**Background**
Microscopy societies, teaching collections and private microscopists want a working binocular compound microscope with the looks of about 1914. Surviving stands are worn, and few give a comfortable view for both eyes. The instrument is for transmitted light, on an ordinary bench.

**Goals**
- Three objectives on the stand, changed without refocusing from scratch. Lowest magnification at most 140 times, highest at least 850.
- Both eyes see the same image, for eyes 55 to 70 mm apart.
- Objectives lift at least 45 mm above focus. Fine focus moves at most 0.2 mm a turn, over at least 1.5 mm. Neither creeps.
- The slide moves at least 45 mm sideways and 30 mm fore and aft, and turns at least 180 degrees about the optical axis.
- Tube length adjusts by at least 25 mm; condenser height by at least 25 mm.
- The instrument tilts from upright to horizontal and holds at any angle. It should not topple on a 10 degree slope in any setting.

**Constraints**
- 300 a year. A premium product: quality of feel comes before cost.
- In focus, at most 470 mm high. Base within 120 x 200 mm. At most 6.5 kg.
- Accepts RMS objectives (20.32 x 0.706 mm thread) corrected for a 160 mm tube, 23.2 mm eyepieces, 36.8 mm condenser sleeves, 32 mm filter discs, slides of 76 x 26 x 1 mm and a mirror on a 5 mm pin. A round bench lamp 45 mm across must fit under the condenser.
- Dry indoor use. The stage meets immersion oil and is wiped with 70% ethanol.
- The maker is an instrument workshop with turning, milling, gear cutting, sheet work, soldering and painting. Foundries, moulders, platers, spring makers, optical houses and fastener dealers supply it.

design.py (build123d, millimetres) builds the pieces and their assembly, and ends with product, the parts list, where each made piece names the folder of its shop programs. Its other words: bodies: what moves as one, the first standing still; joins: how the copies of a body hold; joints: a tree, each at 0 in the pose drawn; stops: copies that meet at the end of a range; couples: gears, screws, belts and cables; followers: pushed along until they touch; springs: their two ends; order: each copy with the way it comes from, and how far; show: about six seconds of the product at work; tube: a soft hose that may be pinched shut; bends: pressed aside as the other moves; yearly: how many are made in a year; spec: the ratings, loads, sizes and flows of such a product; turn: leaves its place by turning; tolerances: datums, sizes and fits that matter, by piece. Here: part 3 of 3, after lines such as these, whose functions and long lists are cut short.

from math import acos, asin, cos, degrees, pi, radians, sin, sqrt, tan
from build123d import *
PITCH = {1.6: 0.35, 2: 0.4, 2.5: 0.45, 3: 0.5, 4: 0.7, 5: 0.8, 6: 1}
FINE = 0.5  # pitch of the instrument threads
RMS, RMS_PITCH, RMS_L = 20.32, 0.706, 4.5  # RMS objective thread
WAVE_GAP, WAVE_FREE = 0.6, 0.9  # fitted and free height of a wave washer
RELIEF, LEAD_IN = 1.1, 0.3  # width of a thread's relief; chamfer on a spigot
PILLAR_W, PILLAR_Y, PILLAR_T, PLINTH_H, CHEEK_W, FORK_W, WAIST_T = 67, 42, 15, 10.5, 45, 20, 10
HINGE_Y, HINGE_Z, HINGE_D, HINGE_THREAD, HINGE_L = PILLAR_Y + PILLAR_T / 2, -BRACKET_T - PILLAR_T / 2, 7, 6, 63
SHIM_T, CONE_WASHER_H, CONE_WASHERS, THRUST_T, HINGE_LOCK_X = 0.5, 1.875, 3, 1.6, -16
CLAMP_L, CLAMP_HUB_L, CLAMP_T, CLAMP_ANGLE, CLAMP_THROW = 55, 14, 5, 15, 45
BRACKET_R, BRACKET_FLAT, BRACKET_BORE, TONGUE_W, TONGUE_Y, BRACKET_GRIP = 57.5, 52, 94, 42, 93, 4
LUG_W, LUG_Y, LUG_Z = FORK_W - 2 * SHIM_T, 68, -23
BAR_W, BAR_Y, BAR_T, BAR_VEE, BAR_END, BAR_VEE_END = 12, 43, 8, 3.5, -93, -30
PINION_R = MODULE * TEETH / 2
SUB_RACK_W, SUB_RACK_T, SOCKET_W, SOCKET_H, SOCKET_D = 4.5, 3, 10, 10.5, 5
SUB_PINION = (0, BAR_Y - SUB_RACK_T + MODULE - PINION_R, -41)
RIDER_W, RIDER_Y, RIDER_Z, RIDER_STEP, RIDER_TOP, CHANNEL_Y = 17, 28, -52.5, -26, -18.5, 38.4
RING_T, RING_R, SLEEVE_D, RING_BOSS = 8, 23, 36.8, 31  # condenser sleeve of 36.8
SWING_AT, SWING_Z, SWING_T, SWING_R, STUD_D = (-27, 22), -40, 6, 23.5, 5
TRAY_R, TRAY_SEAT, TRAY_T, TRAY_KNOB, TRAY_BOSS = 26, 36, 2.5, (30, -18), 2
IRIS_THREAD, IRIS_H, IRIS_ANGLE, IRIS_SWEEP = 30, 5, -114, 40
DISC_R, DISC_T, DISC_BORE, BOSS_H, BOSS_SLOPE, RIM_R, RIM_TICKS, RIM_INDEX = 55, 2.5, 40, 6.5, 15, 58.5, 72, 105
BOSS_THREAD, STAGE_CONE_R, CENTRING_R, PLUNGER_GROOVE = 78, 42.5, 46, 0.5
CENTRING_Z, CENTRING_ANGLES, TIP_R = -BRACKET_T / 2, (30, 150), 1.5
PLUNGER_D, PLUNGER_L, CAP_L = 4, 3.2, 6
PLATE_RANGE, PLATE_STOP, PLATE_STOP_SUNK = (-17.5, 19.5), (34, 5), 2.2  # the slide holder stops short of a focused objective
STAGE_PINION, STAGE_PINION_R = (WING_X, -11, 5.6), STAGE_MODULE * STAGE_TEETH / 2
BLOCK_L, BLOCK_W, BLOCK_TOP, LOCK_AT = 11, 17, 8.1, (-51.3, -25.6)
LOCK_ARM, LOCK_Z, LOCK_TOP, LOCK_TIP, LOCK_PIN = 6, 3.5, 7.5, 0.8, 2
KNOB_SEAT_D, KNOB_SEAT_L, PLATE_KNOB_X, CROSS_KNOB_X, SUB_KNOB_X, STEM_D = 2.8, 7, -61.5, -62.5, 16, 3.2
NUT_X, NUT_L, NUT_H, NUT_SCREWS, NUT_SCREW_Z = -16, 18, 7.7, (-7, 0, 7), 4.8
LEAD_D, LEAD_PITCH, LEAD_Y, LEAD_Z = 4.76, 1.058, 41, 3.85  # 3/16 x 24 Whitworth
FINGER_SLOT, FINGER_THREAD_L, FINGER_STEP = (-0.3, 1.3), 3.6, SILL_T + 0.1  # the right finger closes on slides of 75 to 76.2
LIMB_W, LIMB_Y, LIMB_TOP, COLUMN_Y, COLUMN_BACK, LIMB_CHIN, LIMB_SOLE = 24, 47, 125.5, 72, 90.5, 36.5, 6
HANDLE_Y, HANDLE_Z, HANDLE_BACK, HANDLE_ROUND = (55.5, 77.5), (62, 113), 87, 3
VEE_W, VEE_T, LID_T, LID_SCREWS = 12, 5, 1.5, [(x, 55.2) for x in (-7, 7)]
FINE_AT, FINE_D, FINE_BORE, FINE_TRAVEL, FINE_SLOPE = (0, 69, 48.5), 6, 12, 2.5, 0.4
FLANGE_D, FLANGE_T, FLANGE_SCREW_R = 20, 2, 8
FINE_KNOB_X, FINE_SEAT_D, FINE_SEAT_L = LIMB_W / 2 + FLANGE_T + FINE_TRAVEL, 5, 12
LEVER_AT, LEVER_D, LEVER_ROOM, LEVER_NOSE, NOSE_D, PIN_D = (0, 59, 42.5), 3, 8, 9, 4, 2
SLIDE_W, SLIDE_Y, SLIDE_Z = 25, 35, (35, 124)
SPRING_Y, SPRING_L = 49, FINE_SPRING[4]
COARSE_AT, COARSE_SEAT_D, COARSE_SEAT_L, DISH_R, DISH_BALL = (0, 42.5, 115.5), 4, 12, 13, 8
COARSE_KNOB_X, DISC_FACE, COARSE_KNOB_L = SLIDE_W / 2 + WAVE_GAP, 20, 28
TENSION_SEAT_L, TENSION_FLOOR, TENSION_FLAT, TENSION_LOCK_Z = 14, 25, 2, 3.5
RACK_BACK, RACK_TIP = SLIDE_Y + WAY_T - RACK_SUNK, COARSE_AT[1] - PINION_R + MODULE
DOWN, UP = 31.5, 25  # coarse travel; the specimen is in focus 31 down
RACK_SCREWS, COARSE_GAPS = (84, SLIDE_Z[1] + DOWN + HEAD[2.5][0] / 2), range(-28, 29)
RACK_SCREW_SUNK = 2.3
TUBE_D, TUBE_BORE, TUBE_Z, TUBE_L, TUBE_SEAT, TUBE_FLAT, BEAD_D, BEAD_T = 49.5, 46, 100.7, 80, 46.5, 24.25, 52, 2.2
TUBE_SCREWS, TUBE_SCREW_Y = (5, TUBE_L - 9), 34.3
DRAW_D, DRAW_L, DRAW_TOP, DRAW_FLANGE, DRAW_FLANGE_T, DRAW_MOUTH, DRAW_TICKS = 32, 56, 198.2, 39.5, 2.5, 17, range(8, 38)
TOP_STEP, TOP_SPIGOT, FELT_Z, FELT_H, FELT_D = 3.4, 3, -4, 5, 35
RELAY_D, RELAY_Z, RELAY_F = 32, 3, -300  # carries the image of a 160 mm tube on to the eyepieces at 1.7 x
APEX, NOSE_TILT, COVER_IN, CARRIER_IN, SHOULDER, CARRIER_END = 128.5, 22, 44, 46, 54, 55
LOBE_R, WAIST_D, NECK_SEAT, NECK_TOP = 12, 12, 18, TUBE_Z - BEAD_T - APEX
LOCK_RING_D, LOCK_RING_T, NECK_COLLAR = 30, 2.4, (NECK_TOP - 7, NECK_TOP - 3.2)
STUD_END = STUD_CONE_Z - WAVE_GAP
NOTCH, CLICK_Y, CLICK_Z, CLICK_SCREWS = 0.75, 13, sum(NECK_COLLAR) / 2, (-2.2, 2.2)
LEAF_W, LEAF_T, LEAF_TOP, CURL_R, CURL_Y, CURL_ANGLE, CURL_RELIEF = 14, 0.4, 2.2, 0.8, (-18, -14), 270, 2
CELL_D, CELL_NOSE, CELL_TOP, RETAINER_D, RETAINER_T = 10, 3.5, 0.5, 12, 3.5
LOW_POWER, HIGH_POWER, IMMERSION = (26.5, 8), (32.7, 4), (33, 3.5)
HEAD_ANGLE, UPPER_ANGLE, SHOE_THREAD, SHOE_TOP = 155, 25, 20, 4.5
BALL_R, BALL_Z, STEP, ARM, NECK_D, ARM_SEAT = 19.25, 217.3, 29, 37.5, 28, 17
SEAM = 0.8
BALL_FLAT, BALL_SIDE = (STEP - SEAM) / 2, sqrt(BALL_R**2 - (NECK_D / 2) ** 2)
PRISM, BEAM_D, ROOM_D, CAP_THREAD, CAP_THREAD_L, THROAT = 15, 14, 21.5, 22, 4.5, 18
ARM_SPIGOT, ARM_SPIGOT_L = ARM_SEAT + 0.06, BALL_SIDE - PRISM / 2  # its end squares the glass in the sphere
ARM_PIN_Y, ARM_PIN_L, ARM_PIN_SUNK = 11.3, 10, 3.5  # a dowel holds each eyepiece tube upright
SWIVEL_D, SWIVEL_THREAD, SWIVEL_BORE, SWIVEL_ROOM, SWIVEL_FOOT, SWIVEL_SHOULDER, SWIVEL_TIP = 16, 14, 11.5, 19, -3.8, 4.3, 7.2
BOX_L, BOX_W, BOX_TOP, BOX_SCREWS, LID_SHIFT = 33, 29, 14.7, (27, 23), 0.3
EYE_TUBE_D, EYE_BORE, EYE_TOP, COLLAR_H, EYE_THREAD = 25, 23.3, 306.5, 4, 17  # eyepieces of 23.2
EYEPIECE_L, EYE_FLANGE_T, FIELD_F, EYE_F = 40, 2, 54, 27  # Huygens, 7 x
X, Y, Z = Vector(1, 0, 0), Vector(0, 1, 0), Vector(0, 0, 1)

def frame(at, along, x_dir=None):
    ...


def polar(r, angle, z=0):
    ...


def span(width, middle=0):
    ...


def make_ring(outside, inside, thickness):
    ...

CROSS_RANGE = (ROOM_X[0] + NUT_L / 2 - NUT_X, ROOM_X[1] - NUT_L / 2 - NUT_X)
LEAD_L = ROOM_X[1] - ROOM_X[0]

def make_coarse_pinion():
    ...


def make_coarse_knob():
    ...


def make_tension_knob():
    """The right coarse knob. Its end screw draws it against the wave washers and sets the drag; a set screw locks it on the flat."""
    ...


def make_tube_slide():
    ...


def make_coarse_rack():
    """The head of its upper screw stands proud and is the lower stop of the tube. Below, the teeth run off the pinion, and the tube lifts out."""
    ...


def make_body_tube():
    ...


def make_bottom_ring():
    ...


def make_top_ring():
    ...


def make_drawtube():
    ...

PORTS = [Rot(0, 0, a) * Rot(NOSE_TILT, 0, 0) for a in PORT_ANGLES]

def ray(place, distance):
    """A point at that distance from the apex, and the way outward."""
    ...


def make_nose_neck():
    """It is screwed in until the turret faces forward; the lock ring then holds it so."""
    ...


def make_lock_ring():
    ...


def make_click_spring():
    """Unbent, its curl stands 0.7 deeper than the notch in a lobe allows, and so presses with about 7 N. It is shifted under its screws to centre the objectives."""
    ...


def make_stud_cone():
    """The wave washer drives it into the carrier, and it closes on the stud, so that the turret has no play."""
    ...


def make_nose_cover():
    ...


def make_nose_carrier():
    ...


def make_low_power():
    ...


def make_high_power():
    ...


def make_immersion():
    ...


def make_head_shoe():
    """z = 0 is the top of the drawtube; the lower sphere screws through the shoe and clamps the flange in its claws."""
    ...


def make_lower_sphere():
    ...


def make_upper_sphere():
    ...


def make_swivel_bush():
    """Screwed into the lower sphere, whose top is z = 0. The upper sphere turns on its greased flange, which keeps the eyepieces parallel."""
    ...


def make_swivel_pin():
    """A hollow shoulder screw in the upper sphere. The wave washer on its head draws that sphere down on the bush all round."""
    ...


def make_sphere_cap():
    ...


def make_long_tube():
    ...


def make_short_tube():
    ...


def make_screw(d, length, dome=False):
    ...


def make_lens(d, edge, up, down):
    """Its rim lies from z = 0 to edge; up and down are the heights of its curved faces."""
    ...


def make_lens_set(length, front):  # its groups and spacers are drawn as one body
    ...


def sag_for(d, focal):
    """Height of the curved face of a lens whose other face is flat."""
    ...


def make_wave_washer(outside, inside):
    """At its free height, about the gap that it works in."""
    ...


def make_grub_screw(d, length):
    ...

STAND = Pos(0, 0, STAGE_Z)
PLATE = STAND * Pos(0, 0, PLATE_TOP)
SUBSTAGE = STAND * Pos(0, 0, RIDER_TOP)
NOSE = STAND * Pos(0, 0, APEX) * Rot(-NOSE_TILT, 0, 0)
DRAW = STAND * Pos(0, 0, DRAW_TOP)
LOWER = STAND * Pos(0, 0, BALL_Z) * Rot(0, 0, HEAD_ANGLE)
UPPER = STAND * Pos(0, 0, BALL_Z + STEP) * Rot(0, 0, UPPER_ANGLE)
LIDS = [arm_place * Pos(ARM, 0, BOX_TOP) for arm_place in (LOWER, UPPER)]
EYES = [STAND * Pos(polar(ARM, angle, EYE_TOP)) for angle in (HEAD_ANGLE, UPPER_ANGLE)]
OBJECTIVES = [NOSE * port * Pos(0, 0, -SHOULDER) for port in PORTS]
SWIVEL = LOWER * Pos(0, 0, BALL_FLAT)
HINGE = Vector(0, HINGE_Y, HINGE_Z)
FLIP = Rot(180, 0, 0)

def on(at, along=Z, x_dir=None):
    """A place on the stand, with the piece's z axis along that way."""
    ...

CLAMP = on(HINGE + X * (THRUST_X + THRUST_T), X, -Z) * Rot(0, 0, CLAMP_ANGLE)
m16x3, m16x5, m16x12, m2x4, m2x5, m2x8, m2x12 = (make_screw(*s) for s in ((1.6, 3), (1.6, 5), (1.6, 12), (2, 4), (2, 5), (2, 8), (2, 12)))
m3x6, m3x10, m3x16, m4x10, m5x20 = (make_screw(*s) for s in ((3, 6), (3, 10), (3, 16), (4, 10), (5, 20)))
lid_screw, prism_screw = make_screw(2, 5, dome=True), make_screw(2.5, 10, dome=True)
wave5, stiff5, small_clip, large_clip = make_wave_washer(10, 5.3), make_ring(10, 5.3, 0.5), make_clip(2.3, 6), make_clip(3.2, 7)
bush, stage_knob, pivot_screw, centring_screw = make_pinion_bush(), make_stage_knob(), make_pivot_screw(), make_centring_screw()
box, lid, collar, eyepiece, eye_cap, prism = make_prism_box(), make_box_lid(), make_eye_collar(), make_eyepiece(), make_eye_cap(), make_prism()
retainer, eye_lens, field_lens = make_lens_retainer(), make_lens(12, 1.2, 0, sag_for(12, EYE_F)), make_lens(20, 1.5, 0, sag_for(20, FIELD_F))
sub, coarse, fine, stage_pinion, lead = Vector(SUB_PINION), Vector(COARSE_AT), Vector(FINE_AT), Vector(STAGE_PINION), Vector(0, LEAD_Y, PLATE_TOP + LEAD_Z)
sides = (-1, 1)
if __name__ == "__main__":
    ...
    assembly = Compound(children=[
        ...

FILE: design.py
        *[on((*at, LIMB_TOP + LID_T)) * m2x5 for at in LID_SCREWS],  # Limb lid screw
        on(coarse, X, -Y) * make_coarse_pinion(),  # Coarse pinion-1
        *[on(coarse + X * s * SLIDE_W / 2, X * -s) * bush for s in sides],  # Coarse bush
        *[on(coarse + X * s * COARSE_KNOB_X, X * -s) * stiff5 for s in sides],  # Coarse wave washer
        on(coarse - X * COARSE_KNOB_X, -X, Y) * make_coarse_knob(),  # Coarse knob-1
        on(coarse + X * COARSE_KNOB_X, X, -Y) * make_tension_knob(),  # Tension knob-1
        on(coarse + X * (COARSE_KNOB_X + TENSION_FLOOR), X) * m3x16,  # Tension screw-1
        on(coarse + (COARSE_KNOB_X + TENSION_LOCK_Z, -TENSION_FLAT - 3, 0), -Y) * make_grub_screw(3, 3),  # Tension lock screw-1
        STAND * make_tube_slide(),  # Tube slide-1
        STAND * make_coarse_rack(),  # Coarse rack-1
        on((0, RACK_TIP - RACK_SCREW_SUNK, RACK_SCREWS[0]), Y) * m2x5,  # Rack screw-1
        on((0, RACK_TIP, RACK_SCREWS[1]), Y) * make_screw(2.5, 8),  # Rack stop screw-1
        on((0, 0, TUBE_Z)) * make_body_tube(),  # Body tube-1
        on((0, 0, TUBE_Z)) * make_bottom_ring(),  # Bottom ring-1
        on((0, 0, TUBE_Z + RELAY_Z)) * make_lens(RELAY_D, 3, sag_for(RELAY_D, RELAY_F), 0),  # Relay lens-1
        on((0, 0, TUBE_Z + TUBE_L)) * make_top_ring(),  # Top ring-1
        *[on((0, TUBE_SCREW_Y, TUBE_Z + z), Y) * m3x16 for z in TUBE_SCREWS],  # Tube screw
        on((0, 0, TUBE_Z + TUBE_L + FELT_Z)) * make_ring(FELT_D, DRAW_D - 1, FELT_H),  # Felt lining-1
        on((0, 0, APEX)) * make_nose_neck(),  # Nose neck-1
        on((0, 0, APEX + NECK_TOP - LOCK_RING_T)) * make_lock_ring(),  # Nose lock ring-1
        NOSE * make_nose_cover(),  # Nose cover-1
        NOSE * make_nose_carrier(),  # Nose carrier-1
        NOSE * make_stud_cone(),  # Stud cone-1
        NOSE * Pos(0, 0, STUD_END) * wave5,  # Nose wave washer-1
        NOSE * Pos(0, 0, STUD_END) * FLIP * pivot_screw,  # Pivot screw, thread lock-2
        on((0, CLICK_Y + LEAF_T, APEX + CLICK_Z), -Y, X) * make_click_spring(),  # Click spring-1
        *[on((x, CLICK_Y + LEAF_T, APEX + CLICK_Z), Y) * m16x5 for x in CLICK_SCREWS],  # Click screw
        OBJECTIVES[0] * make_immersion(),  # Immersion objective-1
        OBJECTIVES[1] * make_low_power(),  # Low power objective-1
        OBJECTIVES[2] * make_high_power(),  # High power objective-1
        *[place * Pos(0, 0, CELL_TOP) * retainer for place in OBJECTIVES],  # Lens retainer
        OBJECTIVES[0] * make_lens_set(*IMMERSION),  # Immersion lens set-1
        OBJECTIVES[1] * make_lens_set(*LOW_POWER),  # Low power lens set-1
        OBJECTIVES[2] * make_lens_set(*HIGH_POWER),  # High power lens set-1
        DRAW * make_drawtube(),  # Drawtube-1
        DRAW * Rot(0, 0, HEAD_ANGLE) * make_head_shoe(),  # Head shoe-1
        LOWER * make_lower_sphere(),  # Lower sphere-1
        LOWER * Pos(-PRISM / 2, -PRISM / 2, -PRISM / 2) * Solid.make_box(PRISM, PRISM, PRISM),  # Splitter cube-1
        LOWER * frame((BALL_SIDE + 1.3, 0, 0), X) * make_lens(BEAM_D, PRISM, 0, 0),  # Compensator-1
        SWIVEL * make_swivel_bush(),  # Swivel bush-1
        SWIVEL * Pos(0, 0, SWIVEL_FOOT - WAVE_GAP) * make_wave_washer(20.6, 16.4),  # Swivel wave washer-1
        SWIVEL * make_swivel_pin(),  # Swivel pin-1
        UPPER * make_upper_sphere(),  # Upper sphere-1
        UPPER * Pos(0, 0, BALL_FLAT) * make_sphere_cap(),  # Sphere cap-1
        UPPER * prism,  # Prism-1
        *[place * Pos(ARM, 0, 0) * Rot(0, 180, 0) * prism for place in (LOWER, UPPER)],  # Prism
        *[place * frame((1.5 - BALL_R, 0, 0), -X) * prism_screw for place in (LOWER, UPPER)],  # Prism screw
        *[place * box for place in (LOWER, UPPER)],  # Prism box
        *[place * frame((BALL_SIDE + ARM_PIN_SUNK, ARM_PIN_Y, 0), -X) * Solid.make_cylinder(PIN_D / 2, ARM_PIN_L) for place in (LOWER, UPPER)],  # Box dowel
        *[place * lid for place in LIDS],  # Box lid
        *[place * Pos(0, 0, LID_T) * at * lid_screw for place in LIDS for at in GridLocations(*BOX_SCREWS, 2, 2).locations],  # Lid screw
        LIDS[0] * Pos(0, 0, LID_T) * make_long_tube(),  # Long tube-1
        LIDS[1] * Pos(0, 0, LID_T) * make_short_tube(),  # Short tube-1
        *[place * collar for place in EYES],  # Eye collar
        *[place * eyepiece for place in EYES],  # Eyepiece
        *[place * Pos(0, 0, EYE_FLANGE_T) * eye_cap for place in EYES],  # Eye cap
        *[place * Pos(0, 0, EYE_FLANGE_T + 0.8) * eye_lens for place in EYES],  # Eye lens
        *[place * Pos(0, 0, 3 - EYEPIECE_L) * field_lens for place in EYES],  # Field lens
    ])


# The product

BRASS, CAST, STEEL, STAINLESS, ALLOY, NICKEL_SILVER = "brass C360", "brass CC754S", "alloy steel 42CrMo4", "stainless steel 303", "aluminium 6061-T6", "nickel silver"
BRONZE = "phosphor bronze"
BLACK, GOLD, BRONZED = "black paint", "brass", "#3b302e paint"
BRIGHT = "nickel"


def made(name, material, finish, folder=None, **more):
    return {name: {"folder": folder or name.lower().replace(" ", "_"), "material": material, "finish": finish, **more}}


def thread(male, d, pitch, start, end):
    """From and to are points, or heights on the z axis."""
    start, end = (list(p) if hasattr(p, "__iter__") else [0, 0, p] for p in (start, end))
    return {"male": male, "d": d, "pitch": pitch, "from": start, "to": end}


def slotted(name, d, length, finish="steel", head="DIN 84 slotted cheese head"):
    return {name: {"bought": f"{head} screw M{d}x{length}", "material": "steel", "finish": finish, "threads": [thread(True, d, PITCH[d], 0, -length)]}}


def glass(name, bought):
    return {name: {"bought": bought, "material": "glass", "finish": "clear"}}


def one(*names):
    return [f"{name}-1" for name in names]


def copies(name, count):
    return [f"{name}-{k + 1}" for k in range(count)]


def spot(at, place=STAND):
    return list((place * Pos(at)).position)


def way(place):
    return list(Plane(place).z_dir)


def joint(name, kind, parent, at, axis, travel=None, **more):
    return {"name": name, "type": kind, "on": parent, "moves": name, "at": at, "axis": list(axis), **({"range": travel} if travel else {}), **more}


def put(names, source=Z, travel=40, **more):
    return {"put": [names] if isinstance(names, str) else names, "from": list(source), "travel": travel, **more}


def group(name, *steps):
    return {"group": name, "steps": list(steps)}


OBJECTIVE_THREADS = [thread(True, RMS, RMS_PITCH, RELIEF, RMS_L), thread(False, RETAINER_D, FINE, RMS_L, -0.5)]
SPHERE_MOUTH = thread(False, CAP_THREAD, FINE, BALL_FLAT, BALL_FLAT - CAP_THREAD_L)
pieces = {}

for entry in (
    made("Foot", CAST, BLACK), made("Pillar", CAST, BLACK), made("Limb", CAST, BLACK),
    made("Stage bracket", CAST, BLACK, threads=[*[thread(False, 4, PITCH[4], polar(BRACKET_R, a, CENTRING_Z), polar(BRACKET_BORE / 2, a, CENTRING_Z)) for a in CENTRING_ANGLES],
                                                thread(False, 5, 0.35, (0, -BRACKET_R, CENTRING_Z), (0, CAP_L + 0.5 - BRACKET_R, CENTRING_Z))]),
    made("Hinge bolt", STEEL, BRIGHT, threads=[thread(True, HINGE_THREAD, PITCH[HINGE_THREAD], -CHEEK_W - 5, -HINGE_L)]),
    made("Tilt lever", BRASS, BLACK, threads=[thread(False, HINGE_THREAD, PITCH[HINGE_THREAD], 0, CLAMP_HUB_L)]), made("Friction washer", "phenolic laminate", "brown plastic"),
    made("Substage bar", BRASS, GOLD), made("Substage rack", BRASS, GOLD), made("Substage rider", BRASS, BLACK), made("Substage pinion", STEEL, BRIGHT),
    made("Substage bush", BRONZE, "bronze", "pinion_bush"), made("Coarse bush", BRONZE, "bronze", "pinion_bush"),
    *[made(name, BRASS, BRIGHT, "stage_knob") for name in ("Substage knob", "Plate knob", "Cross knob")],
    made("Condenser ring", BRASS, BLACK, threads=[thread(False, 4, PITCH[4], (*SWING_AT, 0), (*SWING_AT, RING_T)),
                                                  thread(False, 4, PITCH[4], (RING_BOSS, 0, RING_T / 2), (SLEEVE_D / 2, 0, RING_T / 2))]),
    made("Condenser", BRASS, BLACK),
    *[made(name, BRASS, GOLD, "centring_screw", threads=[thread(True, 4, PITCH[4], 1.3, 11.9)]) for name in ("Centring screw", "Condenser lock screw")],
    made("Swing post", STEEL, BLACK, threads=[thread(True, 4, PITCH[4], RELIEF, 7)]),
    made("Pivot screw, thread lock", STAINLESS, "steel", "pivot_screw", threads=[thread(True, 3, PITCH[3], -RELIEF, -5)]),
    made("Diaphragm carrier", BRASS, BLACK), made("Stop tray", BRASS, BLACK), made("Aperture stop", "brass C260", BLACK),
    made("Tray knob", BRASS, GOLD, threads=[thread(True, 3, PITCH[3], -RELIEF, -TRAY_T - TRAY_BOSS)]),
    made("Plunger", STAINLESS, "steel"), made("Plunger spring", "spring steel", "steel"),
    made("Plunger cap", BRASS, GOLD, threads=[thread(True, 5, 0.35, -RELIEF, -CAP_L)]),
    made("Stage disc", BRASS, BLACK, threads=[thread(True, BOSS_THREAD, FINE, -RELIEF, -BOSS_H)]),
    made("Stage cone", BRASS, GOLD, threads=[thread(False, BOSS_THREAD, FINE, 0, -BOSS_H)]), made("Centring ring", STEEL, "blackened steel"),
    made("Stage rim", NICKEL_SILVER, BRIGHT), made("Rail", BRASS, GOLD), made("Stage scale", NICKEL_SILVER, BRIGHT),
    made("Pinion block", BRASS, BLACK), made("Index screw", STEEL, BRIGHT, threads=[thread(True, 3, PITCH[3], LOCK_Z - LOCK_TOP, -RELIEF)]),
    made("Stage pinion", STEEL, BRIGHT), made("Stage rack", BRASS, GOLD),
    made("Stage plate", BRASS, BRONZED, threads=[thread(False, 3, PITCH[3], (*LOCK_AT, LOCK_Z), (*LOCK_AT, LOCK_TOP))]),
    made("Cross guide", BRASS, BRIGHT), made("Cross slide", BRASS, BRIGHT), made("Cross scale", NICKEL_SILVER, BRIGHT),
    made("Lead screw", STEEL, BRIGHT, threads=[thread(True, LEAD_D, LEAD_PITCH, 0, LEAD_L - 6)]),
    made("Cross nut", BRASS, GOLD, threads=[thread(False, LEAD_D, LEAD_PITCH, *[(x, LEAD_Y, LEAD_Z) for x in span(NUT_L)])]),
    made("Left finger", NICKEL_SILVER, BRIGHT), made("Right finger", NICKEL_SILVER, BRIGHT),
    *[made(name, NICKEL_SILVER, BRIGHT, threads=[thread(True, 2.5, PITCH[2.5], -RELIEF, -FINGER_THREAD_L)]) for name in ("Finger post", "Finger screw")],
    made("Fine screw", STEEL, "steel", threads=[thread(True, FINE_D, FINE, 4 + RELIEF, FINE_KNOB_X)]), made("Fine lever", STEEL, "steel"),  # lever and cone are hardened and ground
    made("Fine bearing", BRASS, GOLD), made("Fine nut", BRASS, GOLD, threads=[thread(False, FINE_D, FINE, -5, FLANGE_T)]),
    made("Fine knob", BRASS, GOLD), made("Fine slide", BRASS, GOLD), made("Fine spring", "spring steel", "steel"), made("Limb lid", "brass C260", BLACK),
    made("Coarse pinion", STEEL, BRIGHT), made("Coarse knob", BRASS, GOLD), made("Tube slide", BRASS, GOLD), made("Coarse rack", BRASS, GOLD),
    made("Tension knob", BRASS, GOLD), made("Fine gib", BRONZE, "bronze"), made("Coarse gib", BRONZE, "bronze"),
    made("Body tube", ALLOY, BLACK), made("Top ring", BRASS, GOLD), made("Drawtube", BRASS, GOLD),
    made("Bottom ring", BRASS, GOLD, threads=[thread(False, RMS, RMS_PITCH, -BEAD_T, RELAY_Z)]),
    made("Nose neck", BRASS, BLACK, threads=[thread(True, RMS, RMS_PITCH, NECK_COLLAR[1] + RELIEF, NECK_TOP + RMS_L)]),
    made("Nose lock ring", BRASS, BLACK, threads=[thread(False, RMS, RMS_PITCH, 0, LOCK_RING_T)]),
    made("Nose cover", BRASS, BRIGHT), made("Click spring", BRONZE, "bronze", flexible=True), made("Stud cone", BRONZE, "bronze"),
    made("Nose carrier", BRASS, BRIGHT, threads=[thread(False, RMS, RMS_PITCH, ray(p, SHOULDER)[0], ray(p, CARRIER_IN)[0]) for p in PORTS]),
    made("Immersion objective", BRASS, GOLD, "immersion", threads=OBJECTIVE_THREADS), made("Low power objective", BRASS, GOLD, "low_power", threads=OBJECTIVE_THREADS),
    made("High power objective", BRASS, GOLD, "high_power", threads=OBJECTIVE_THREADS),
    made("Lens retainer", BRASS, GOLD, threads=[thread(True, RETAINER_D, FINE, 0, RETAINER_T)]),
    made("Head shoe", BRASS, GOLD, threads=[thread(False, SHOE_THREAD, FINE, 0.1, SHOE_TOP)]),
    made("Lower sphere", ALLOY, BLACK, threads=[thread(True, SHOE_THREAD, FINE, DRAW_TOP - BALL_Z, -BALL_FLAT - RELIEF), SPHERE_MOUTH]),
    made("Upper sphere", ALLOY, BLACK, threads=[thread(False, SWIVEL_THREAD, FINE, SWIVEL_SHOULDER - SEAM - BALL_FLAT, -PRISM / 2), SPHERE_MOUTH]),
    made("Swivel bush", BRONZE, BLACK, threads=[thread(True, CAP_THREAD, FINE, -RELIEF, SWIVEL_FOOT)]),
    made("Swivel pin", STAINLESS, "steel", threads=[thread(True, SWIVEL_THREAD, FINE, SWIVEL_SHOULDER + RELIEF, SWIVEL_TIP)]),
    made("Sphere cap", ALLOY, BLACK, threads=[thread(True, CAP_THREAD, FINE, -RELIEF, -3)]),
    made("Prism box", ALLOY, BLACK), made("Box lid", "brass C260", BLACK), made("Long tube", BRASS, GOLD), made("Short tube", BRASS, GOLD), made("Eye collar", ALLOY, BLACK),
    made("Eyepiece", ALLOY, BLACK, threads=[thread(False, EYE_THREAD, FINE, EYE_FLANGE_T, -3)]),
    made("Eye cap", ALLOY, BLACK, threads=[thread(True, EYE_THREAD, FINE, -RELIEF, -4)]),
    slotted("Pillar screw", 5, 20), slotted("Lug screw", 4, 10), slotted("Limb screw", 4, 10), slotted("Substage rack screw", 2, 8), slotted("Ring screw", 3, 10),
    slotted("Rail screw", 2, 5), slotted("Scale screw", 1.6, 3), slotted("Block screw", 1.6, 12, "blackened steel"), slotted("Plate stop screw", 2.5, 8), slotted("Guide screw", 2, 12),
    slotted("Nut screw", 2, 4, "blackened steel"), slotted("Flange screw", 1.6, 5), slotted("Fine knob screw", 3, 6), slotted("Limb lid screw", 2, 5, "blackened steel"),
    slotted("Rack screw", 2, 5), slotted("Rack stop screw", 2.5, 8), slotted("Tube screw", 3, 16), slotted("Tension screw", 3, 16), slotted("Click screw", 1.6, 5),
    slotted("Lid screw", 2, 5, "blackened steel", "slotted round head instrument"), slotted("Prism screw", 2.5, 10, "blackened steel", "slotted round head instrument"),
    *[{name: {"bought": size}} for name, size in (
        ("Hinge lock screw", "ISO4026 M3x3"), ("Substage clip", "DIN6799 3.2"), ("Stage clip", "DIN6799 2.3"), ("Lead screw clip", "DIN6799 2.3"),
        ("Lever pin", "ISO2338 2x24"), ("Clamp stop pin", "ISO2338 4x20"), ("Lug dowel", "ISO2338 2.5x10"), ("Limb dowel", "ISO2338 2.5x10"), ("Box dowel", "ISO2338 2x10"),
        ("Fine gib screw", "ISO4026 M2x3"), ("Coarse gib screw", "ISO4026 M2x4"), ("Tension lock screw", "ISO4026 M3x3"), ("Hinge thrust washer", "ISO7089 M6"),
        ("Cross scale pin", "ISO2338 1x4"), ("Coarse wave washer", "DIN137 M5"), ("Swing wave washer", "DIN137 M5"))],
    *[{f"{name} wave washer": {"bought": f"wave washer {size}", "material": "spring steel", "finish": "blackened steel", "flexible": True}} for name, size in (
        ("Substage", "5.3 x 10 x 0.15, 37 N"), ("Nose", "5.3 x 10 x 0.12, 20 N"), ("Stage", "3.6 x 5.6 x 0.15, 35 N"), ("Lead screw", "3.1 x 5.6 x 0.1, 15 N"),
        ("Swivel", "16.4 x 20.6 x 0.25, four waves, 55 N"))],
    {"Hinge spring washer": {"bought": "DIN 6796 conical spring washer M6", "material": "spring steel", "finish": "blackened steel"}},
    {"Anvil": {"bought": "ISO 8734 hardened dowel pin 3 x 6", "material": "steel", "finish": "steel"}},
    {"Felt lining": {"bought": "hard wool felt ring 31 x 35 x 5", "material": "felt", "finish": "black felt"}},
    {"Iris": {"bought": "iris diaphragm 1 to 26, M30 x 0.5", "material": "aluminium", "finish": BLACK, "grams": 14, "threads": [thread(True, IRIS_THREAD, FINE, 0, 2.5)]}},
    {"Iris lever": {"bought": "iris diaphragm 1 to 26, M30 x 0.5", "material": "steel", "finish": "steel", "grams": 3}},
    glass("Condenser lens", "biconvex lens 28"), glass("Condenser top lens", "hemispherical lens 12, stepped to 10"),
    *[glass(f"{name} lens set", f"achromat lens set {power}, centred in a cell of {CELL_D}") for name, power in (
        ("Immersion", "2 mm NA 1.25 oil"), ("Low power", "16 mm NA 0.25"), ("High power", "4 mm NA 0.65"))],
    glass("Relay lens", f"plano-concave lens {RELAY_D}, f {RELAY_F}"), glass("Splitter cube", "beam splitter cube 15"), glass("Prism", "right-angle prism 15"),
    glass("Compensator", "plane-parallel glass rod 14 x 15"),  # both eyes then look through 45 mm of glass
    glass("Eye lens", f"plano-convex lens 12, f {EYE_F}"), glass("Field lens", f"plano-convex lens 20, f {FIELD_F}"),
):
    pieces.update(entry)

SUB_RANGE = (BAR_END + SOCKET_H - RIDER_Z, LUG_Z - RIDER_STEP)
FINE_TURN = 360 * FINE_TRAVEL / FINE
DRAW_RANGE = (TUBE_Z + TUBE_L + TOP_STEP + 5.7 - DRAW_TOP, 25)
STAGE_RANGE, SWIVEL_RANGE, SWING_RANGE, CLAMP_RANGE = (-46, 242.8), (-181.7, 81.7), (-192.7, 0), (0, CLAMP_THROW)
ROLL, STAGE_ROLL, LEAD = radians(PINION_R), radians(STAGE_PINION_R), LEAD_PITCH / 360  # mm a degree
NOSE_WAY = Vector(way(NOSE))
UNLOCKED, UNCLAMPED = {"index": 1440}, {"clamp": CLAMP_THROW}
ARMS = [polar(1, a) for a in (HEAD_ANGLE, UPPER_ANGLE)]
LENSES = dict(zip(("Immersion", "Low power", "High power"), OBJECTIVES))


def turns(travel, ratio):
    return sorted(mm / ratio for mm in travel)


def act(name, moves, grip, at, hold, by, *curve):
    """The curve pairs joint values with N, or with N mm on a knob or screw."""
    return {"act": name, "joint": moves, "from": curve[0][0], "to": curve[-1][0], "grip": grip, "at": at, "hold": hold, "by": by,
            "curve": [list(point) for point in curve], "source": "worked"}


def head_side(k, sphere, tube):
    """The steps that build a sphere, its box and its eyepiece tube."""
    n = k + 1
    box = [put(f"Prism box-{n}"), put(f"Box dowel-{n}", -ARMS[k], 15), *([] if k else [put("Compensator-1", -ARMS[k], 25)])]
    return [put(sphere), group(f"box {n}", *box), put(f"@box {n}", ARMS[k], 10), put(f"Prism screw-{n}", -ARMS[k], 15), put(f"Prism-{n + 1}"),
            group(f"socket {n}", put(f"Box lid-{n}"), put(tube), put(f"Eye collar-{n}")),
            put(f"@socket {n}"), put([f"Lid screw-{4 * k + i}" for i in (1, 2, 3, 4)], Z, 10)]


product = {
    "name": "Binocular compound microscope",
    "yearly": 300,
    "pieces": pieces,
    "bodies": {
        "foot": one("Foot", "Pillar"),
        "clamp": one("Tilt lever"),
        "tilt": [*one("Stage bracket", "Substage bar", "Substage rack", "Plunger", "Plunger spring", "Plunger cap", "Limb", "Fine bearing", "Fine nut", "Lever pin",
                      "Fine spring", "Limb lid", "Fine gib", "Centring ring"), *copies("Lug screw", 2), *copies("Substage rack screw", 2), *copies("Centring screw", 2), *copies("Limb screw", 3),
                 *copies("Flange screw", 4), *copies("Limb lid screw", 2), *copies("Fine gib screw", 3), *copies("Lug dowel", 2), *copies("Limb dowel", 2)],
        "substage": [*one("Substage rider", "Substage wave washer", "Condenser ring", "Condenser", "Condenser lock screw", "Condenser lens", "Condenser top lens", "Iris",
                          "Swing post", "Swing wave washer", "Pivot screw, thread lock"), *copies("Substage bush", 2), *copies("Ring screw", 2)],
        "substage knob": [*one("Substage pinion", "Substage knob"), *copies("Substage clip", 2)],
        "iris": one("Iris lever"),
        "diaphragm": one("Diaphragm carrier", "Stop tray", "Tray knob", "Aperture stop"),
        "stage": [*one("Stage disc", "Stage rim", "Stage scale", "Stage cone", "Stage rack", "Plate stop screw"), *copies("Rail", 2), *copies("Rail screw", 4),
                  *copies("Scale screw", 2)],
        "index": one("Index screw"),
        "plate knob": one("Stage pinion", "Stage clip", "Plate knob"),
        "plate": [*one("Stage plate", "Pinion block", "Stage wave washer", "Cross guide", "Lead screw wave washer"), *copies("Guide screw", 3), *copies("Block screw", 2)],
        "cross knob": one("Lead screw", "Lead screw clip", "Cross knob"),
        "cross": [*one("Cross slide", "Cross scale", "Cross nut", "Left finger", "Right finger", "Finger post", "Finger screw"), *copies("Nut screw", 3), *copies("Cross scale pin", 2)],
        "fine knob": ["Fine screw-1", *copies("Fine knob", 2), *copies("Fine knob screw", 2)],
        "lever": one("Fine lever"),
        "fine": ["Fine slide-1", "Anvil-1", "Coarse gib-1", *copies("Coarse gib screw", 3), *copies("Coarse bush", 2), *copies("Coarse wave washer", 2)],
        "coarse knob": one("Coarse pinion", "Coarse knob", "Tension knob", "Tension screw", "Tension lock screw"),
        "tube": [*one("Tube slide", "Coarse rack", "Rack screw", "Rack stop screw", "Body tube", "Bottom ring", "Relay lens", "Top ring", "Felt lining", "Nose neck",
                      "Nose lock ring", "Nose cover", "Stud cone", "Nose wave washer", "Click spring"), "Pivot screw, thread lock-2", *copies("Tube screw", 2), *copies("Click screw", 2)],
        "nosepiece": ["Nose carrier-1", *[f"{name} {part}-1" for name in LENSES for part in ("objective", "lens set")], *copies("Lens retainer", 3)],
        "draw": [*one("Drawtube", "Head shoe", "Lower sphere", "Splitter cube", "Compensator", "Swivel wave washer", "Swivel bush", "Prism screw",
                      "Prism box", "Box dowel", "Box lid", "Long tube", "Eye collar"), "Prism-2", *copies("Lid screw", 4)],
        "swivel": [*one("Upper sphere", "Swivel pin", "Sphere cap", "Prism", "Short tube"), "Prism-3", "Prism screw-2", "Prism box-2", "Box dowel-2", "Box lid-2", "Eye collar-2", *copies("Lid screw", 8)[4:]],
        **{f"eyepiece {n}": [f"{name}-{n}" for name in ("Eyepiece", "Eye cap", "Eye lens", "Field lens")] for n in (1, 2)},
    },
    "joins": [
        *[[f"{name} bush-{n}", host, "glue"] for name, host in (("Substage", "Substage rider-1"), ("Coarse", "Fine slide-1")) for n in (1, 2)],
        *[[knob, shaft, "press"] for knob, shaft in (one("Substage knob", "Substage pinion"), one("Plate knob", "Stage pinion"), one("Cross knob", "Lead screw"))],
        *[[knob, "Fine screw-1", "press"] for knob in copies("Fine knob", 2)], ["Coarse knob-1", "Coarse pinion-1", "press"], ["Clamp stop pin-1", "Pillar-1", "press"],
        *[[pin, "Stage bracket-1", "press"] for pin in copies("Lug dowel", 2) + copies("Limb dowel", 2)], *[[f"Box dowel-{n}", f"Prism box-{n}", "press"] for n in (1, 2)],
        ["Lever pin-1", "Limb-1", "press"], ["Prism box-1", "Lower sphere-1", "press"], ["Prism box-2", "Upper sphere-1", "press"],
        ["Stop tray-1", "Diaphragm carrier-1", "solder"], ["Stage rack-1", "Stage disc-1", "solder"], ["Nose neck-1", "Nose cover-1", "solder"],
        ["Long tube-1", "Box lid-1", "solder"], ["Short tube-1", "Box lid-2", "solder"], ["Aperture stop-1", "Stop tray-1", "rests"],
        ["Stage rim-1", "Stage disc-1", "glue"], ["Eye collar-1", "Long tube-1", "glue"], ["Eye collar-2", "Short tube-1", "glue"],
        ["Condenser lens-1", "Condenser-1", "glue"], ["Condenser top lens-1", "Condenser-1", "glue"], ["Relay lens-1", "Bottom ring-1", "glue"],
        *[[name, "Cross slide-1", "glue"] for name in ("Cross scale-1", *copies("Cross scale pin", 2))], ["Anvil-1", "Fine slide-1", "glue"], ["Compensator-1", "Prism box-1", "glue"],
        ["Splitter cube-1", "Lower sphere-1", "glue"], ["Prism-1", "Upper sphere-1", "glue"], ["Prism-2", "Prism box-1", "glue"], ["Prism-3", "Prism box-2", "glue"],
        *[[f"{lens}-{n}", f"{cell}-{n}", "glue"] for lens, cell in (("Eye lens", "Eye cap"), ("Field lens", "Eyepiece")) for n in (1, 2)],
    ],
    "joints": [
        joint("clamp", "screw", "foot", spot((0, 0, 4), CLAMP), X, CLAMP_RANGE, pitch=PITCH[HINGE_THREAD]),
        # Even with tube and drawtube right out, it stands on a slope of more than 10 degrees at any tilt
        joint("tilt", "hinge", "foot", spot(HINGE), -X, (0, 90), after=UNCLAMPED, holds_by=one("Friction washer", "Substage bar")),
        joint("substage knob", "hinge", "substage", spot(SUB_PINION), X, turns(SUB_RANGE, -ROLL), holds_by=one("Substage wave washer", "Substage clip")),
        joint("substage", "slide", "tilt", spot((0, BAR_Y, SUB_PINION[2])), Z, SUB_RANGE),
        joint("iris", "hinge", "substage", spot((0, 0, -4), SUBSTAGE), Z, (-IRIS_SWEEP, IRIS_SWEEP), holds_by=one("Iris lever", "Iris")),
        joint("diaphragm", "hinge", "substage", spot((*SWING_AT, SWING_Z + SWING_T / 2)), Z, SWING_RANGE, holds_by=one("Swing wave washer", "Diaphragm carrier")),
        joint("stage", "hinge", "tilt", spot((0, 0, CENTRING_Z)), Z, STAGE_RANGE, holds_by=one("Centring ring", "Stage cone")),
        joint("index", "screw", "plate", spot((*LOCK_AT, LOCK_Z + 2)), Z, (0, 3240), pitch=PITCH[3], comes_out=True),
        joint("plate knob", "hinge", "plate", spot(STAGE_PINION), X, turns(PLATE_RANGE, -STAGE_ROLL), after=UNLOCKED, holds_by=one("Stage wave washer", "Stage clip")),
        joint("plate", "slide", "stage", spot((0, 0, DISC_T)), Y, PLATE_RANGE, after=UNLOCKED),
        joint("cross knob", "hinge", "plate", spot((0, LEAD_Y, LEAD_Z), PLATE), X, turns(CROSS_RANGE, -LEAD)),
        joint("cross", "slide", "plate", spot((NUT_X, LEAD_Y, LEAD_Z), PLATE), X, CROSS_RANGE),
        joint("fine knob", "screw", "tilt", spot(FINE_AT), X, (-FINE_TURN, FINE_TURN), pitch=FINE),
        joint("lever", "hinge", "tilt", spot(LEVER_AT), X, (-7, 7)),  # the cone rocks it by 5.7 degrees each way
        joint("fine", "slide", "tilt", spot((0, LIMB_Y, 80)), Z, (-1.1, 1.1)),  # the lever moves it 0.9 each way
        joint("coarse knob", "hinge", "fine", spot(COARSE_AT), X, turns((-DOWN, UP), -ROLL), holds_by=one("Coarse wave washer", "Coarse knob")),
        joint("tube", "slide", "fine", spot((0, SLIDE_Y, 90)), Z, (-DOWN, UP), comes_out=True),
        joint("nosepiece", "hinge", "tube", spot((0, 0, -50), NOSE), NOSE_WAY, holds_by=one("Click spring", "Nose carrier")),
        # The drawtube turns without end and pulls out past its scale; the eyepieces also turn in their tubes
        joint("draw", "turn-slide", "tube", spot((0, 0, TUBE_Z + TUBE_L)), Z, {"slide": DRAW_RANGE, "turn": (-180, 180)}, comes_out=True, holds_by=one("Felt lining", "Drawtube")),
        joint("swivel", "hinge", "draw", spot((0, 0, 0), SWIVEL), Z, SWIVEL_RANGE, holds_by=one("Swivel wave washer", "Swivel pin")),
        *[joint(f"eyepiece {k + 1}", "slide", body, spot((0, 0, -10), EYES[k]), Z, (0, EYEPIECE_L + 2), loose=True) for k, body in enumerate(("draw", "swivel"))],
    ],
    "stops": [{"joint": name, "at": at, "between": one(*pair)} for name, ats, pair in (
        ("clamp", CLAMP_RANGE[1:], ("Tilt lever", "Clamp stop pin")),
        ("tilt", (0, 90), ("Stage bracket", "Pillar")), ("substage", SUB_RANGE[:1], ("Substage rider", "Substage rack")),
        ("substage", SUB_RANGE[1:], ("Substage rider", "Substage bar")), ("iris", (-IRIS_SWEEP, IRIS_SWEEP), ("Iris lever", "Iris")),
        ("diaphragm", (0,), ("Diaphragm carrier", "Substage rider")), ("plate", PLATE_RANGE, ("Stage plate", "Plate stop screw")),
        ("cross", CROSS_RANGE, ("Cross nut", "Cross guide")), ("fine knob", (FINE_TURN,), ("Fine knob", "Fine bearing")),
        ("tube", (-DOWN,), ("Rack stop screw", "Fine slide"))) for at in ats] + [{"joint": "fine knob", "at": -FINE_TURN, "between": ["Fine knob-2", "Fine nut-1"]}],
    "couples": [
        {"follows": "substage", "drive": "substage knob", "ratio": -ROLL, "between": one("Substage rack", "Substage pinion")},
        {"follows": "plate", "drive": "plate knob", "ratio": -STAGE_ROLL, "between": one("Stage rack", "Stage pinion")},
        {"follows": "cross", "drive": "cross knob", "ratio": -LEAD, "between": one("Cross nut", "Lead screw")},
        {"follows": "tube", "drive": "coarse knob", "ratio": -ROLL, "between": one("Coarse rack", "Coarse pinion")},
    ],
    "followers": [
        {"joint": "lever", "between": one("Fine lever", "Fine screw"), "toward": 1},
        {"joint": "fine", "between": one("Anvil", "Fine lever"), "toward": -1},
    ],
    "bends": [one("Click spring", "Nose carrier")],
    "springs": [
        {"copy": "Fine spring-1", "from": ["fine", spot((0, SPRING_Y, LIMB_TOP - SPRING_L))], "to": ["tilt", spot((0, SPRING_Y, LIMB_TOP))]},
    ],
    "order": [
        put("Foot-1"), put("Pillar-1"), put(copies("Pillar screw", 2), -Z),
        group("stand",
              put("Substage bar-1"), put("Substage rider-1", -Z, 75), put("Substage rack-1", -Z, 75), put(copies("Substage rack screw", 2), -Y),
              put("Substage pinion-1", X), put("Substage bush-1", -X), put("Substage bush-2", X), put("Substage wave washer-1", -X),
              put(copies("Substage clip", 2), -Z, 10), put("Substage knob-1", X),
              put("Condenser ring-1"), put(copies("Ring screw", 2)), put("Swing post-1", -Z),
              group("condenser", put("Condenser-1"), put("Condenser top lens-1", -Z), put("Condenser lens-1", -Z), put(one("Iris", "Iris lever"), -Z)),
              put("@condenser", -Z), put("Condenser lock screw-1", X),
              group("diaphragm", put("Diaphragm carrier-1"), put("Stop tray-1"), put("Tray knob-1"), put("Aperture stop-1")),
              put("@diaphragm", -Z), put("Swing wave washer-1", -Z), put("Pivot screw, thread lock-1", -Z),
              put("Stage bracket-1"), put(copies("Lug screw", 2)), put(copies("Lug dowel", 2)),
              group("stage",
                    put("Stage disc-1"), put("Stage rack-1"), put("Centring ring-1", -Z), put("Stage cone-1", -Z), put("Stage rim-1"),
                    put(copies("Rail", 2)), put(copies("Rail screw", 4)), put("Stage scale-1"), put(copies("Scale screw", 2)),
                    group("pinion block", put("Pinion block-1"), put("Stage pinion-1", X), put("Stage wave washer-1", -X), put("Stage clip-1", Z, 10)),
                    put("Stage plate-1", -Y, 110), put("@pinion block", -X), put(copies("Block screw", 2), -X, 12), put("Plate knob-1", -X),
                    put("Plate stop screw-1", -Z), put("Index screw-1"),
                    group("cross slide", put("Cross slide-1"), put("Cross nut-1", Y), put(copies("Nut screw", 3), -Y), put(one("Left finger", "Right finger")),
                          put(one("Finger post", "Finger screw")), put("Cross scale-1"), put(copies("Cross scale pin", 2))),
                    put("@cross slide"), put("Cross guide-1"), put(copies("Guide screw", 3)), put("Lead screw-1", -X, 90), put("Lead screw wave washer-1", X),
                    put("Lead screw clip-1", Z, 10), put("Cross knob-1", -X)),
              put("@stage"), *[put(f"Centring screw-{k + 1}", polar(1, a)) for k, a in enumerate(CENTRING_ANGLES)],
              put("Plunger-1", -Y), put("Plunger spring-1", -Y), put("Plunger cap-1", -Y),
              group("limb",
                    put("Limb-1"), put("Fine lever-1", -Y), put("Lever pin-1", X), put("Fine screw-1", X, 50), put("Fine bearing-1", -X), put("Fine nut-1", X),
                    put(copies("Flange screw", 4)[:2], -X), put(copies("Flange screw", 4)[2:], X), put("Fine knob-1", -X), put("Fine knob-2", X),
                    put("Fine knob screw-1", -X), put("Fine knob screw-2", X), group("fine slide", put("Fine slide-1"), put("Anvil-1", -Z, 20)),
                    put("@fine slide", Z, 100), put("Fine gib-1", Z, 90), put(copies("Fine gib screw", 3), X, 10),
                    put("Fine spring-1"), put("Limb lid-1"), put(copies("Limb lid screw", 2))),
              put("@limb"), put(copies("Limb screw", 3), -Z), put(copies("Limb dowel", 2), -Z)),
        put("@stand", Z, 100), put(copies("Friction washer", 2), Y), put("Hinge bolt-1", -X, 60), put("Clamp stop pin-1", X),
        *[put(name, X) for name in (*copies("Hinge spring washer", CONE_WASHERS), "Hinge thrust washer-1")],
        put("Tilt lever-1", X),  # the lever is held still and the bolt is screwed into it
        put("Hinge lock screw-1", Y, 10),
        group("tube",
              put("Bottom ring-1"), put("Relay lens-1"), put("Body tube-1"), put("Top ring-1"), put("Felt lining-1"),
              group("nosepiece", put("Nose cover-1"), put("Nose neck-1"), put("Nose lock ring-1"),
                    *[put(name, -NOSE_WAY) for name in (*one("Nose carrier", "Stud cone", "Nose wave washer"), "Pivot screw, thread lock-2")],
                    put("Click spring-1", Y), put(copies("Click screw", 2), Y)),
              put("@nosepiece", -Z), put("Tube slide-1", Y), put(copies("Tube screw", 2), Y), put("Coarse rack-1", Y), put(one("Rack screw", "Rack stop screw"), Y)),
        put("Coarse pinion-1", X, 50), *[put(f"Coarse {name}-{n}", X * side) for name in ("bush", "wave washer") for n, side in ((1, -1), (2, 1))],
        put("Coarse knob-1", -X), put("Tension knob-1", X), put("Tension screw-1", X), put("Tension lock screw-1", -Y, 10),
        put("Coarse gib-1", Z, 80), put(copies("Coarse gib screw", 3), X, 5), put("@tube", Z, 90),
        *[step for k, (name, place) in enumerate(LENSES.items()) for step in (
            group(name, put(f"{name} objective-1"), put(f"{name} lens set-1", way(place)), put(f"Lens retainer-{k + 1}", way(place))),
            put(f"@{name}", -Vector(way(place)), 8))],
        put("Drawtube-1", Z, 60), put("Head shoe-1", polar(1, HEAD_ANGLE - 90)),
        group("head", *head_side(0, "Lower sphere-1", "Long tube-1"), put("Splitter cube-1"),
              group("swivel", put("Swivel pin-1"), put("Swivel wave washer-1"), put("Swivel bush-1")), put("@swivel"),
              group("upper side", *head_side(1, "Upper sphere-1", "Short tube-1")),
              put("@upper side", Z, 10), put("Prism-1"), put("Sphere cap-1")),  # the swivel pin is tightened through the open top
        put("@head"),
        *[step for n in (1, 2) for step in (
            group(f"eye cap {n}", put(f"Eye cap-{n}"), put(f"Eye lens-{n}", -Z)),
            group(f"eyepiece {n}", put(f"Eyepiece-{n}"), put(f"Field lens-{n}", -Z)), put(f"@eyepiece {n}", Z, 50), put(f"@eye cap {n}"))],
    ],
    "show": [
        {"move": {"nosepiece": 120, "swivel": 30, **UNLOCKED}, "seconds": 1},
        {"move": {"nosepiece": 360, "cross knob": -4000, "plate knob": 350}, "seconds": 1.5},
        {"move": {"coarse knob": 590}, "seconds": 1.5},
        {"move": {"fine knob": -720, "substage knob": 250, **UNCLAMPED}, "seconds": 1},
        {"move": {"tilt": 45}, "seconds": 1.5},
    ],
    "tolerances": {"Prism box": {"features": [{"at": [BALL_SIDE - 2, 0, -ARM_SPIGOT / 2], "size": [-0.012, 0.012]}]},
                   **{name: {"features": [{"at": [BALL_SIDE - 2, 0, -ARM_SEAT / 2], "size": "H7"}]} for name in ("Lower sphere", "Upper sphere")},
                   "together": [["Stage bracket", "Substage bar"], ["Stage bracket", "Limb"]]},
    "spec": {
        "size": [None, None, 431], "grams": 5570,
        "mates": [["Nose carrier-1", "RMS nosepiece"], ["Low power objective-1", "RMS objective"]],
        "range_c": [10, 40], "meets": ["ethanol"],  # on the stage only, since it lifts the lacquer of the other brass
        "work": [{"drive": "cross knob", "by": "finger", "out": "cross", "travel": 50, "newtons": 1},
                 {"drive": "plate knob", "by": "finger", "out": "plate", "travel": 37, "newtons": 1},
                 {"drive": "coarse knob", "by": "finger", "out": "tube", "travel": 55, "newtons": 1},
                 {"drive": "fine knob", "by": "finger", "out": "fine", "travel": 1.8, "newtons": 1}],
        "acts": [
            act("clamp the tilt", "clamp", "Tilt lever-1", spot((CLAMP_L, 0, CLAMP_HUB_L - CLAMP_T / 2), CLAMP), "Foot-1", ["Hinge spring washer-1", "grease"],
                (CLAMP_THROW, 1600), (0, 2450)),
            act("tilt the stand", "tilt", "Limb-1", spot((0, HANDLE_BACK - 5, 90)), "Foot-1",
                ["Hinge spring washer-1", one("Friction washer", "Substage bar")], (0, 55), (20, 44), (45, 31)),
            act("set eye spacing", "swivel", "Short tube-1", spot((0, 0, -25), EYES[1]), "Long tube-1",
                ["Swivel wave washer-1", one("Upper sphere", "Swivel bush"), "grease"], (0, 5), (30, 5)),
            act("move the slide sideways", "cross knob", "Cross knob-1", spot((CROSS_KNOB_X - 14, LEAD_Y, LEAD_Z), PLATE), "Foot-1",
                ["Lead screw wave washer-1", "grease"], (0, 20), (-3600, 20)),
            act("move the slide fore and aft", "plate knob", "Plate knob-1", spot((PLATE_KNOB_X - 14, *STAGE_PINION[1:])), "Foot-1",
                [one("Stage wave washer", "Stage clip"), "grease"], (0, 30), (360, 30)),
            act("coarse focus", "coarse knob", "Coarse knob-1", spot(Vector(COARSE_AT) - X * (COARSE_KNOB_X + 17)), "Foot-1",
                [one("Coarse wave washer", "Coarse knob"), "grease"], (0, 165), (-360, 165)),
            act("fine focus", "fine knob", "Fine knob-1", spot(Vector(FINE_AT) - X * (FINE_KNOB_X + 10)), "Foot-1", ["Fine spring-1", "grease"], (0, 40), (-720, 40)),
            act("change the objective", "nosepiece", "Low power objective-1", spot((0, 0, -12), OBJECTIVES[1]), "Body tube-1",
                ["Click spring-1", one("Click spring", "Nose carrier"), "Nose wave washer-1", one("Stud cone", "Nose carrier"), "grease"],
                (0, 9.5), (1.5, 3.5), (8, 0.5), (12, 1.5), (108, 1.5), (113, 4.5), (118.5, 3.5), (120, -3)),
            act("rack the condenser", "substage knob", "Substage knob-1", spot(Vector(SUB_PINION) + X * (SUB_KNOB_X + 14)), "Foot-1",
                [one("Substage wave washer", "Substage clip"), "grease"], (0, 40), (360, 40)),
            act("set the iris", "iris", "Iris lever-1", spot(polar(26, IRIS_ANGLE, -4), SUBSTAGE), "Foot-1", ["grease"], (0, 0.5), (IRIS_SWEEP, 0.5)),
            act("swing the diaphragm out", "diaphragm", "Tray knob-1", spot((*TRAY_KNOB, SWING_Z + SWING_T + TRAY_T + 1.5)), "Foot-1",
                ["Swing wave washer-1", one("Diaphragm carrier", "Swing post"), "grease"], (0, 2.5), (-70, 2.5)),
            act("draw an eyepiece", "eyepiece 1", "Eyepiece-1", spot((0, 0, 1), EYES[0]), "Long tube-1", ["grease"], (0, 0.4), (EYEPIECE_L + 2, 0.4)),
        ],
    },
}
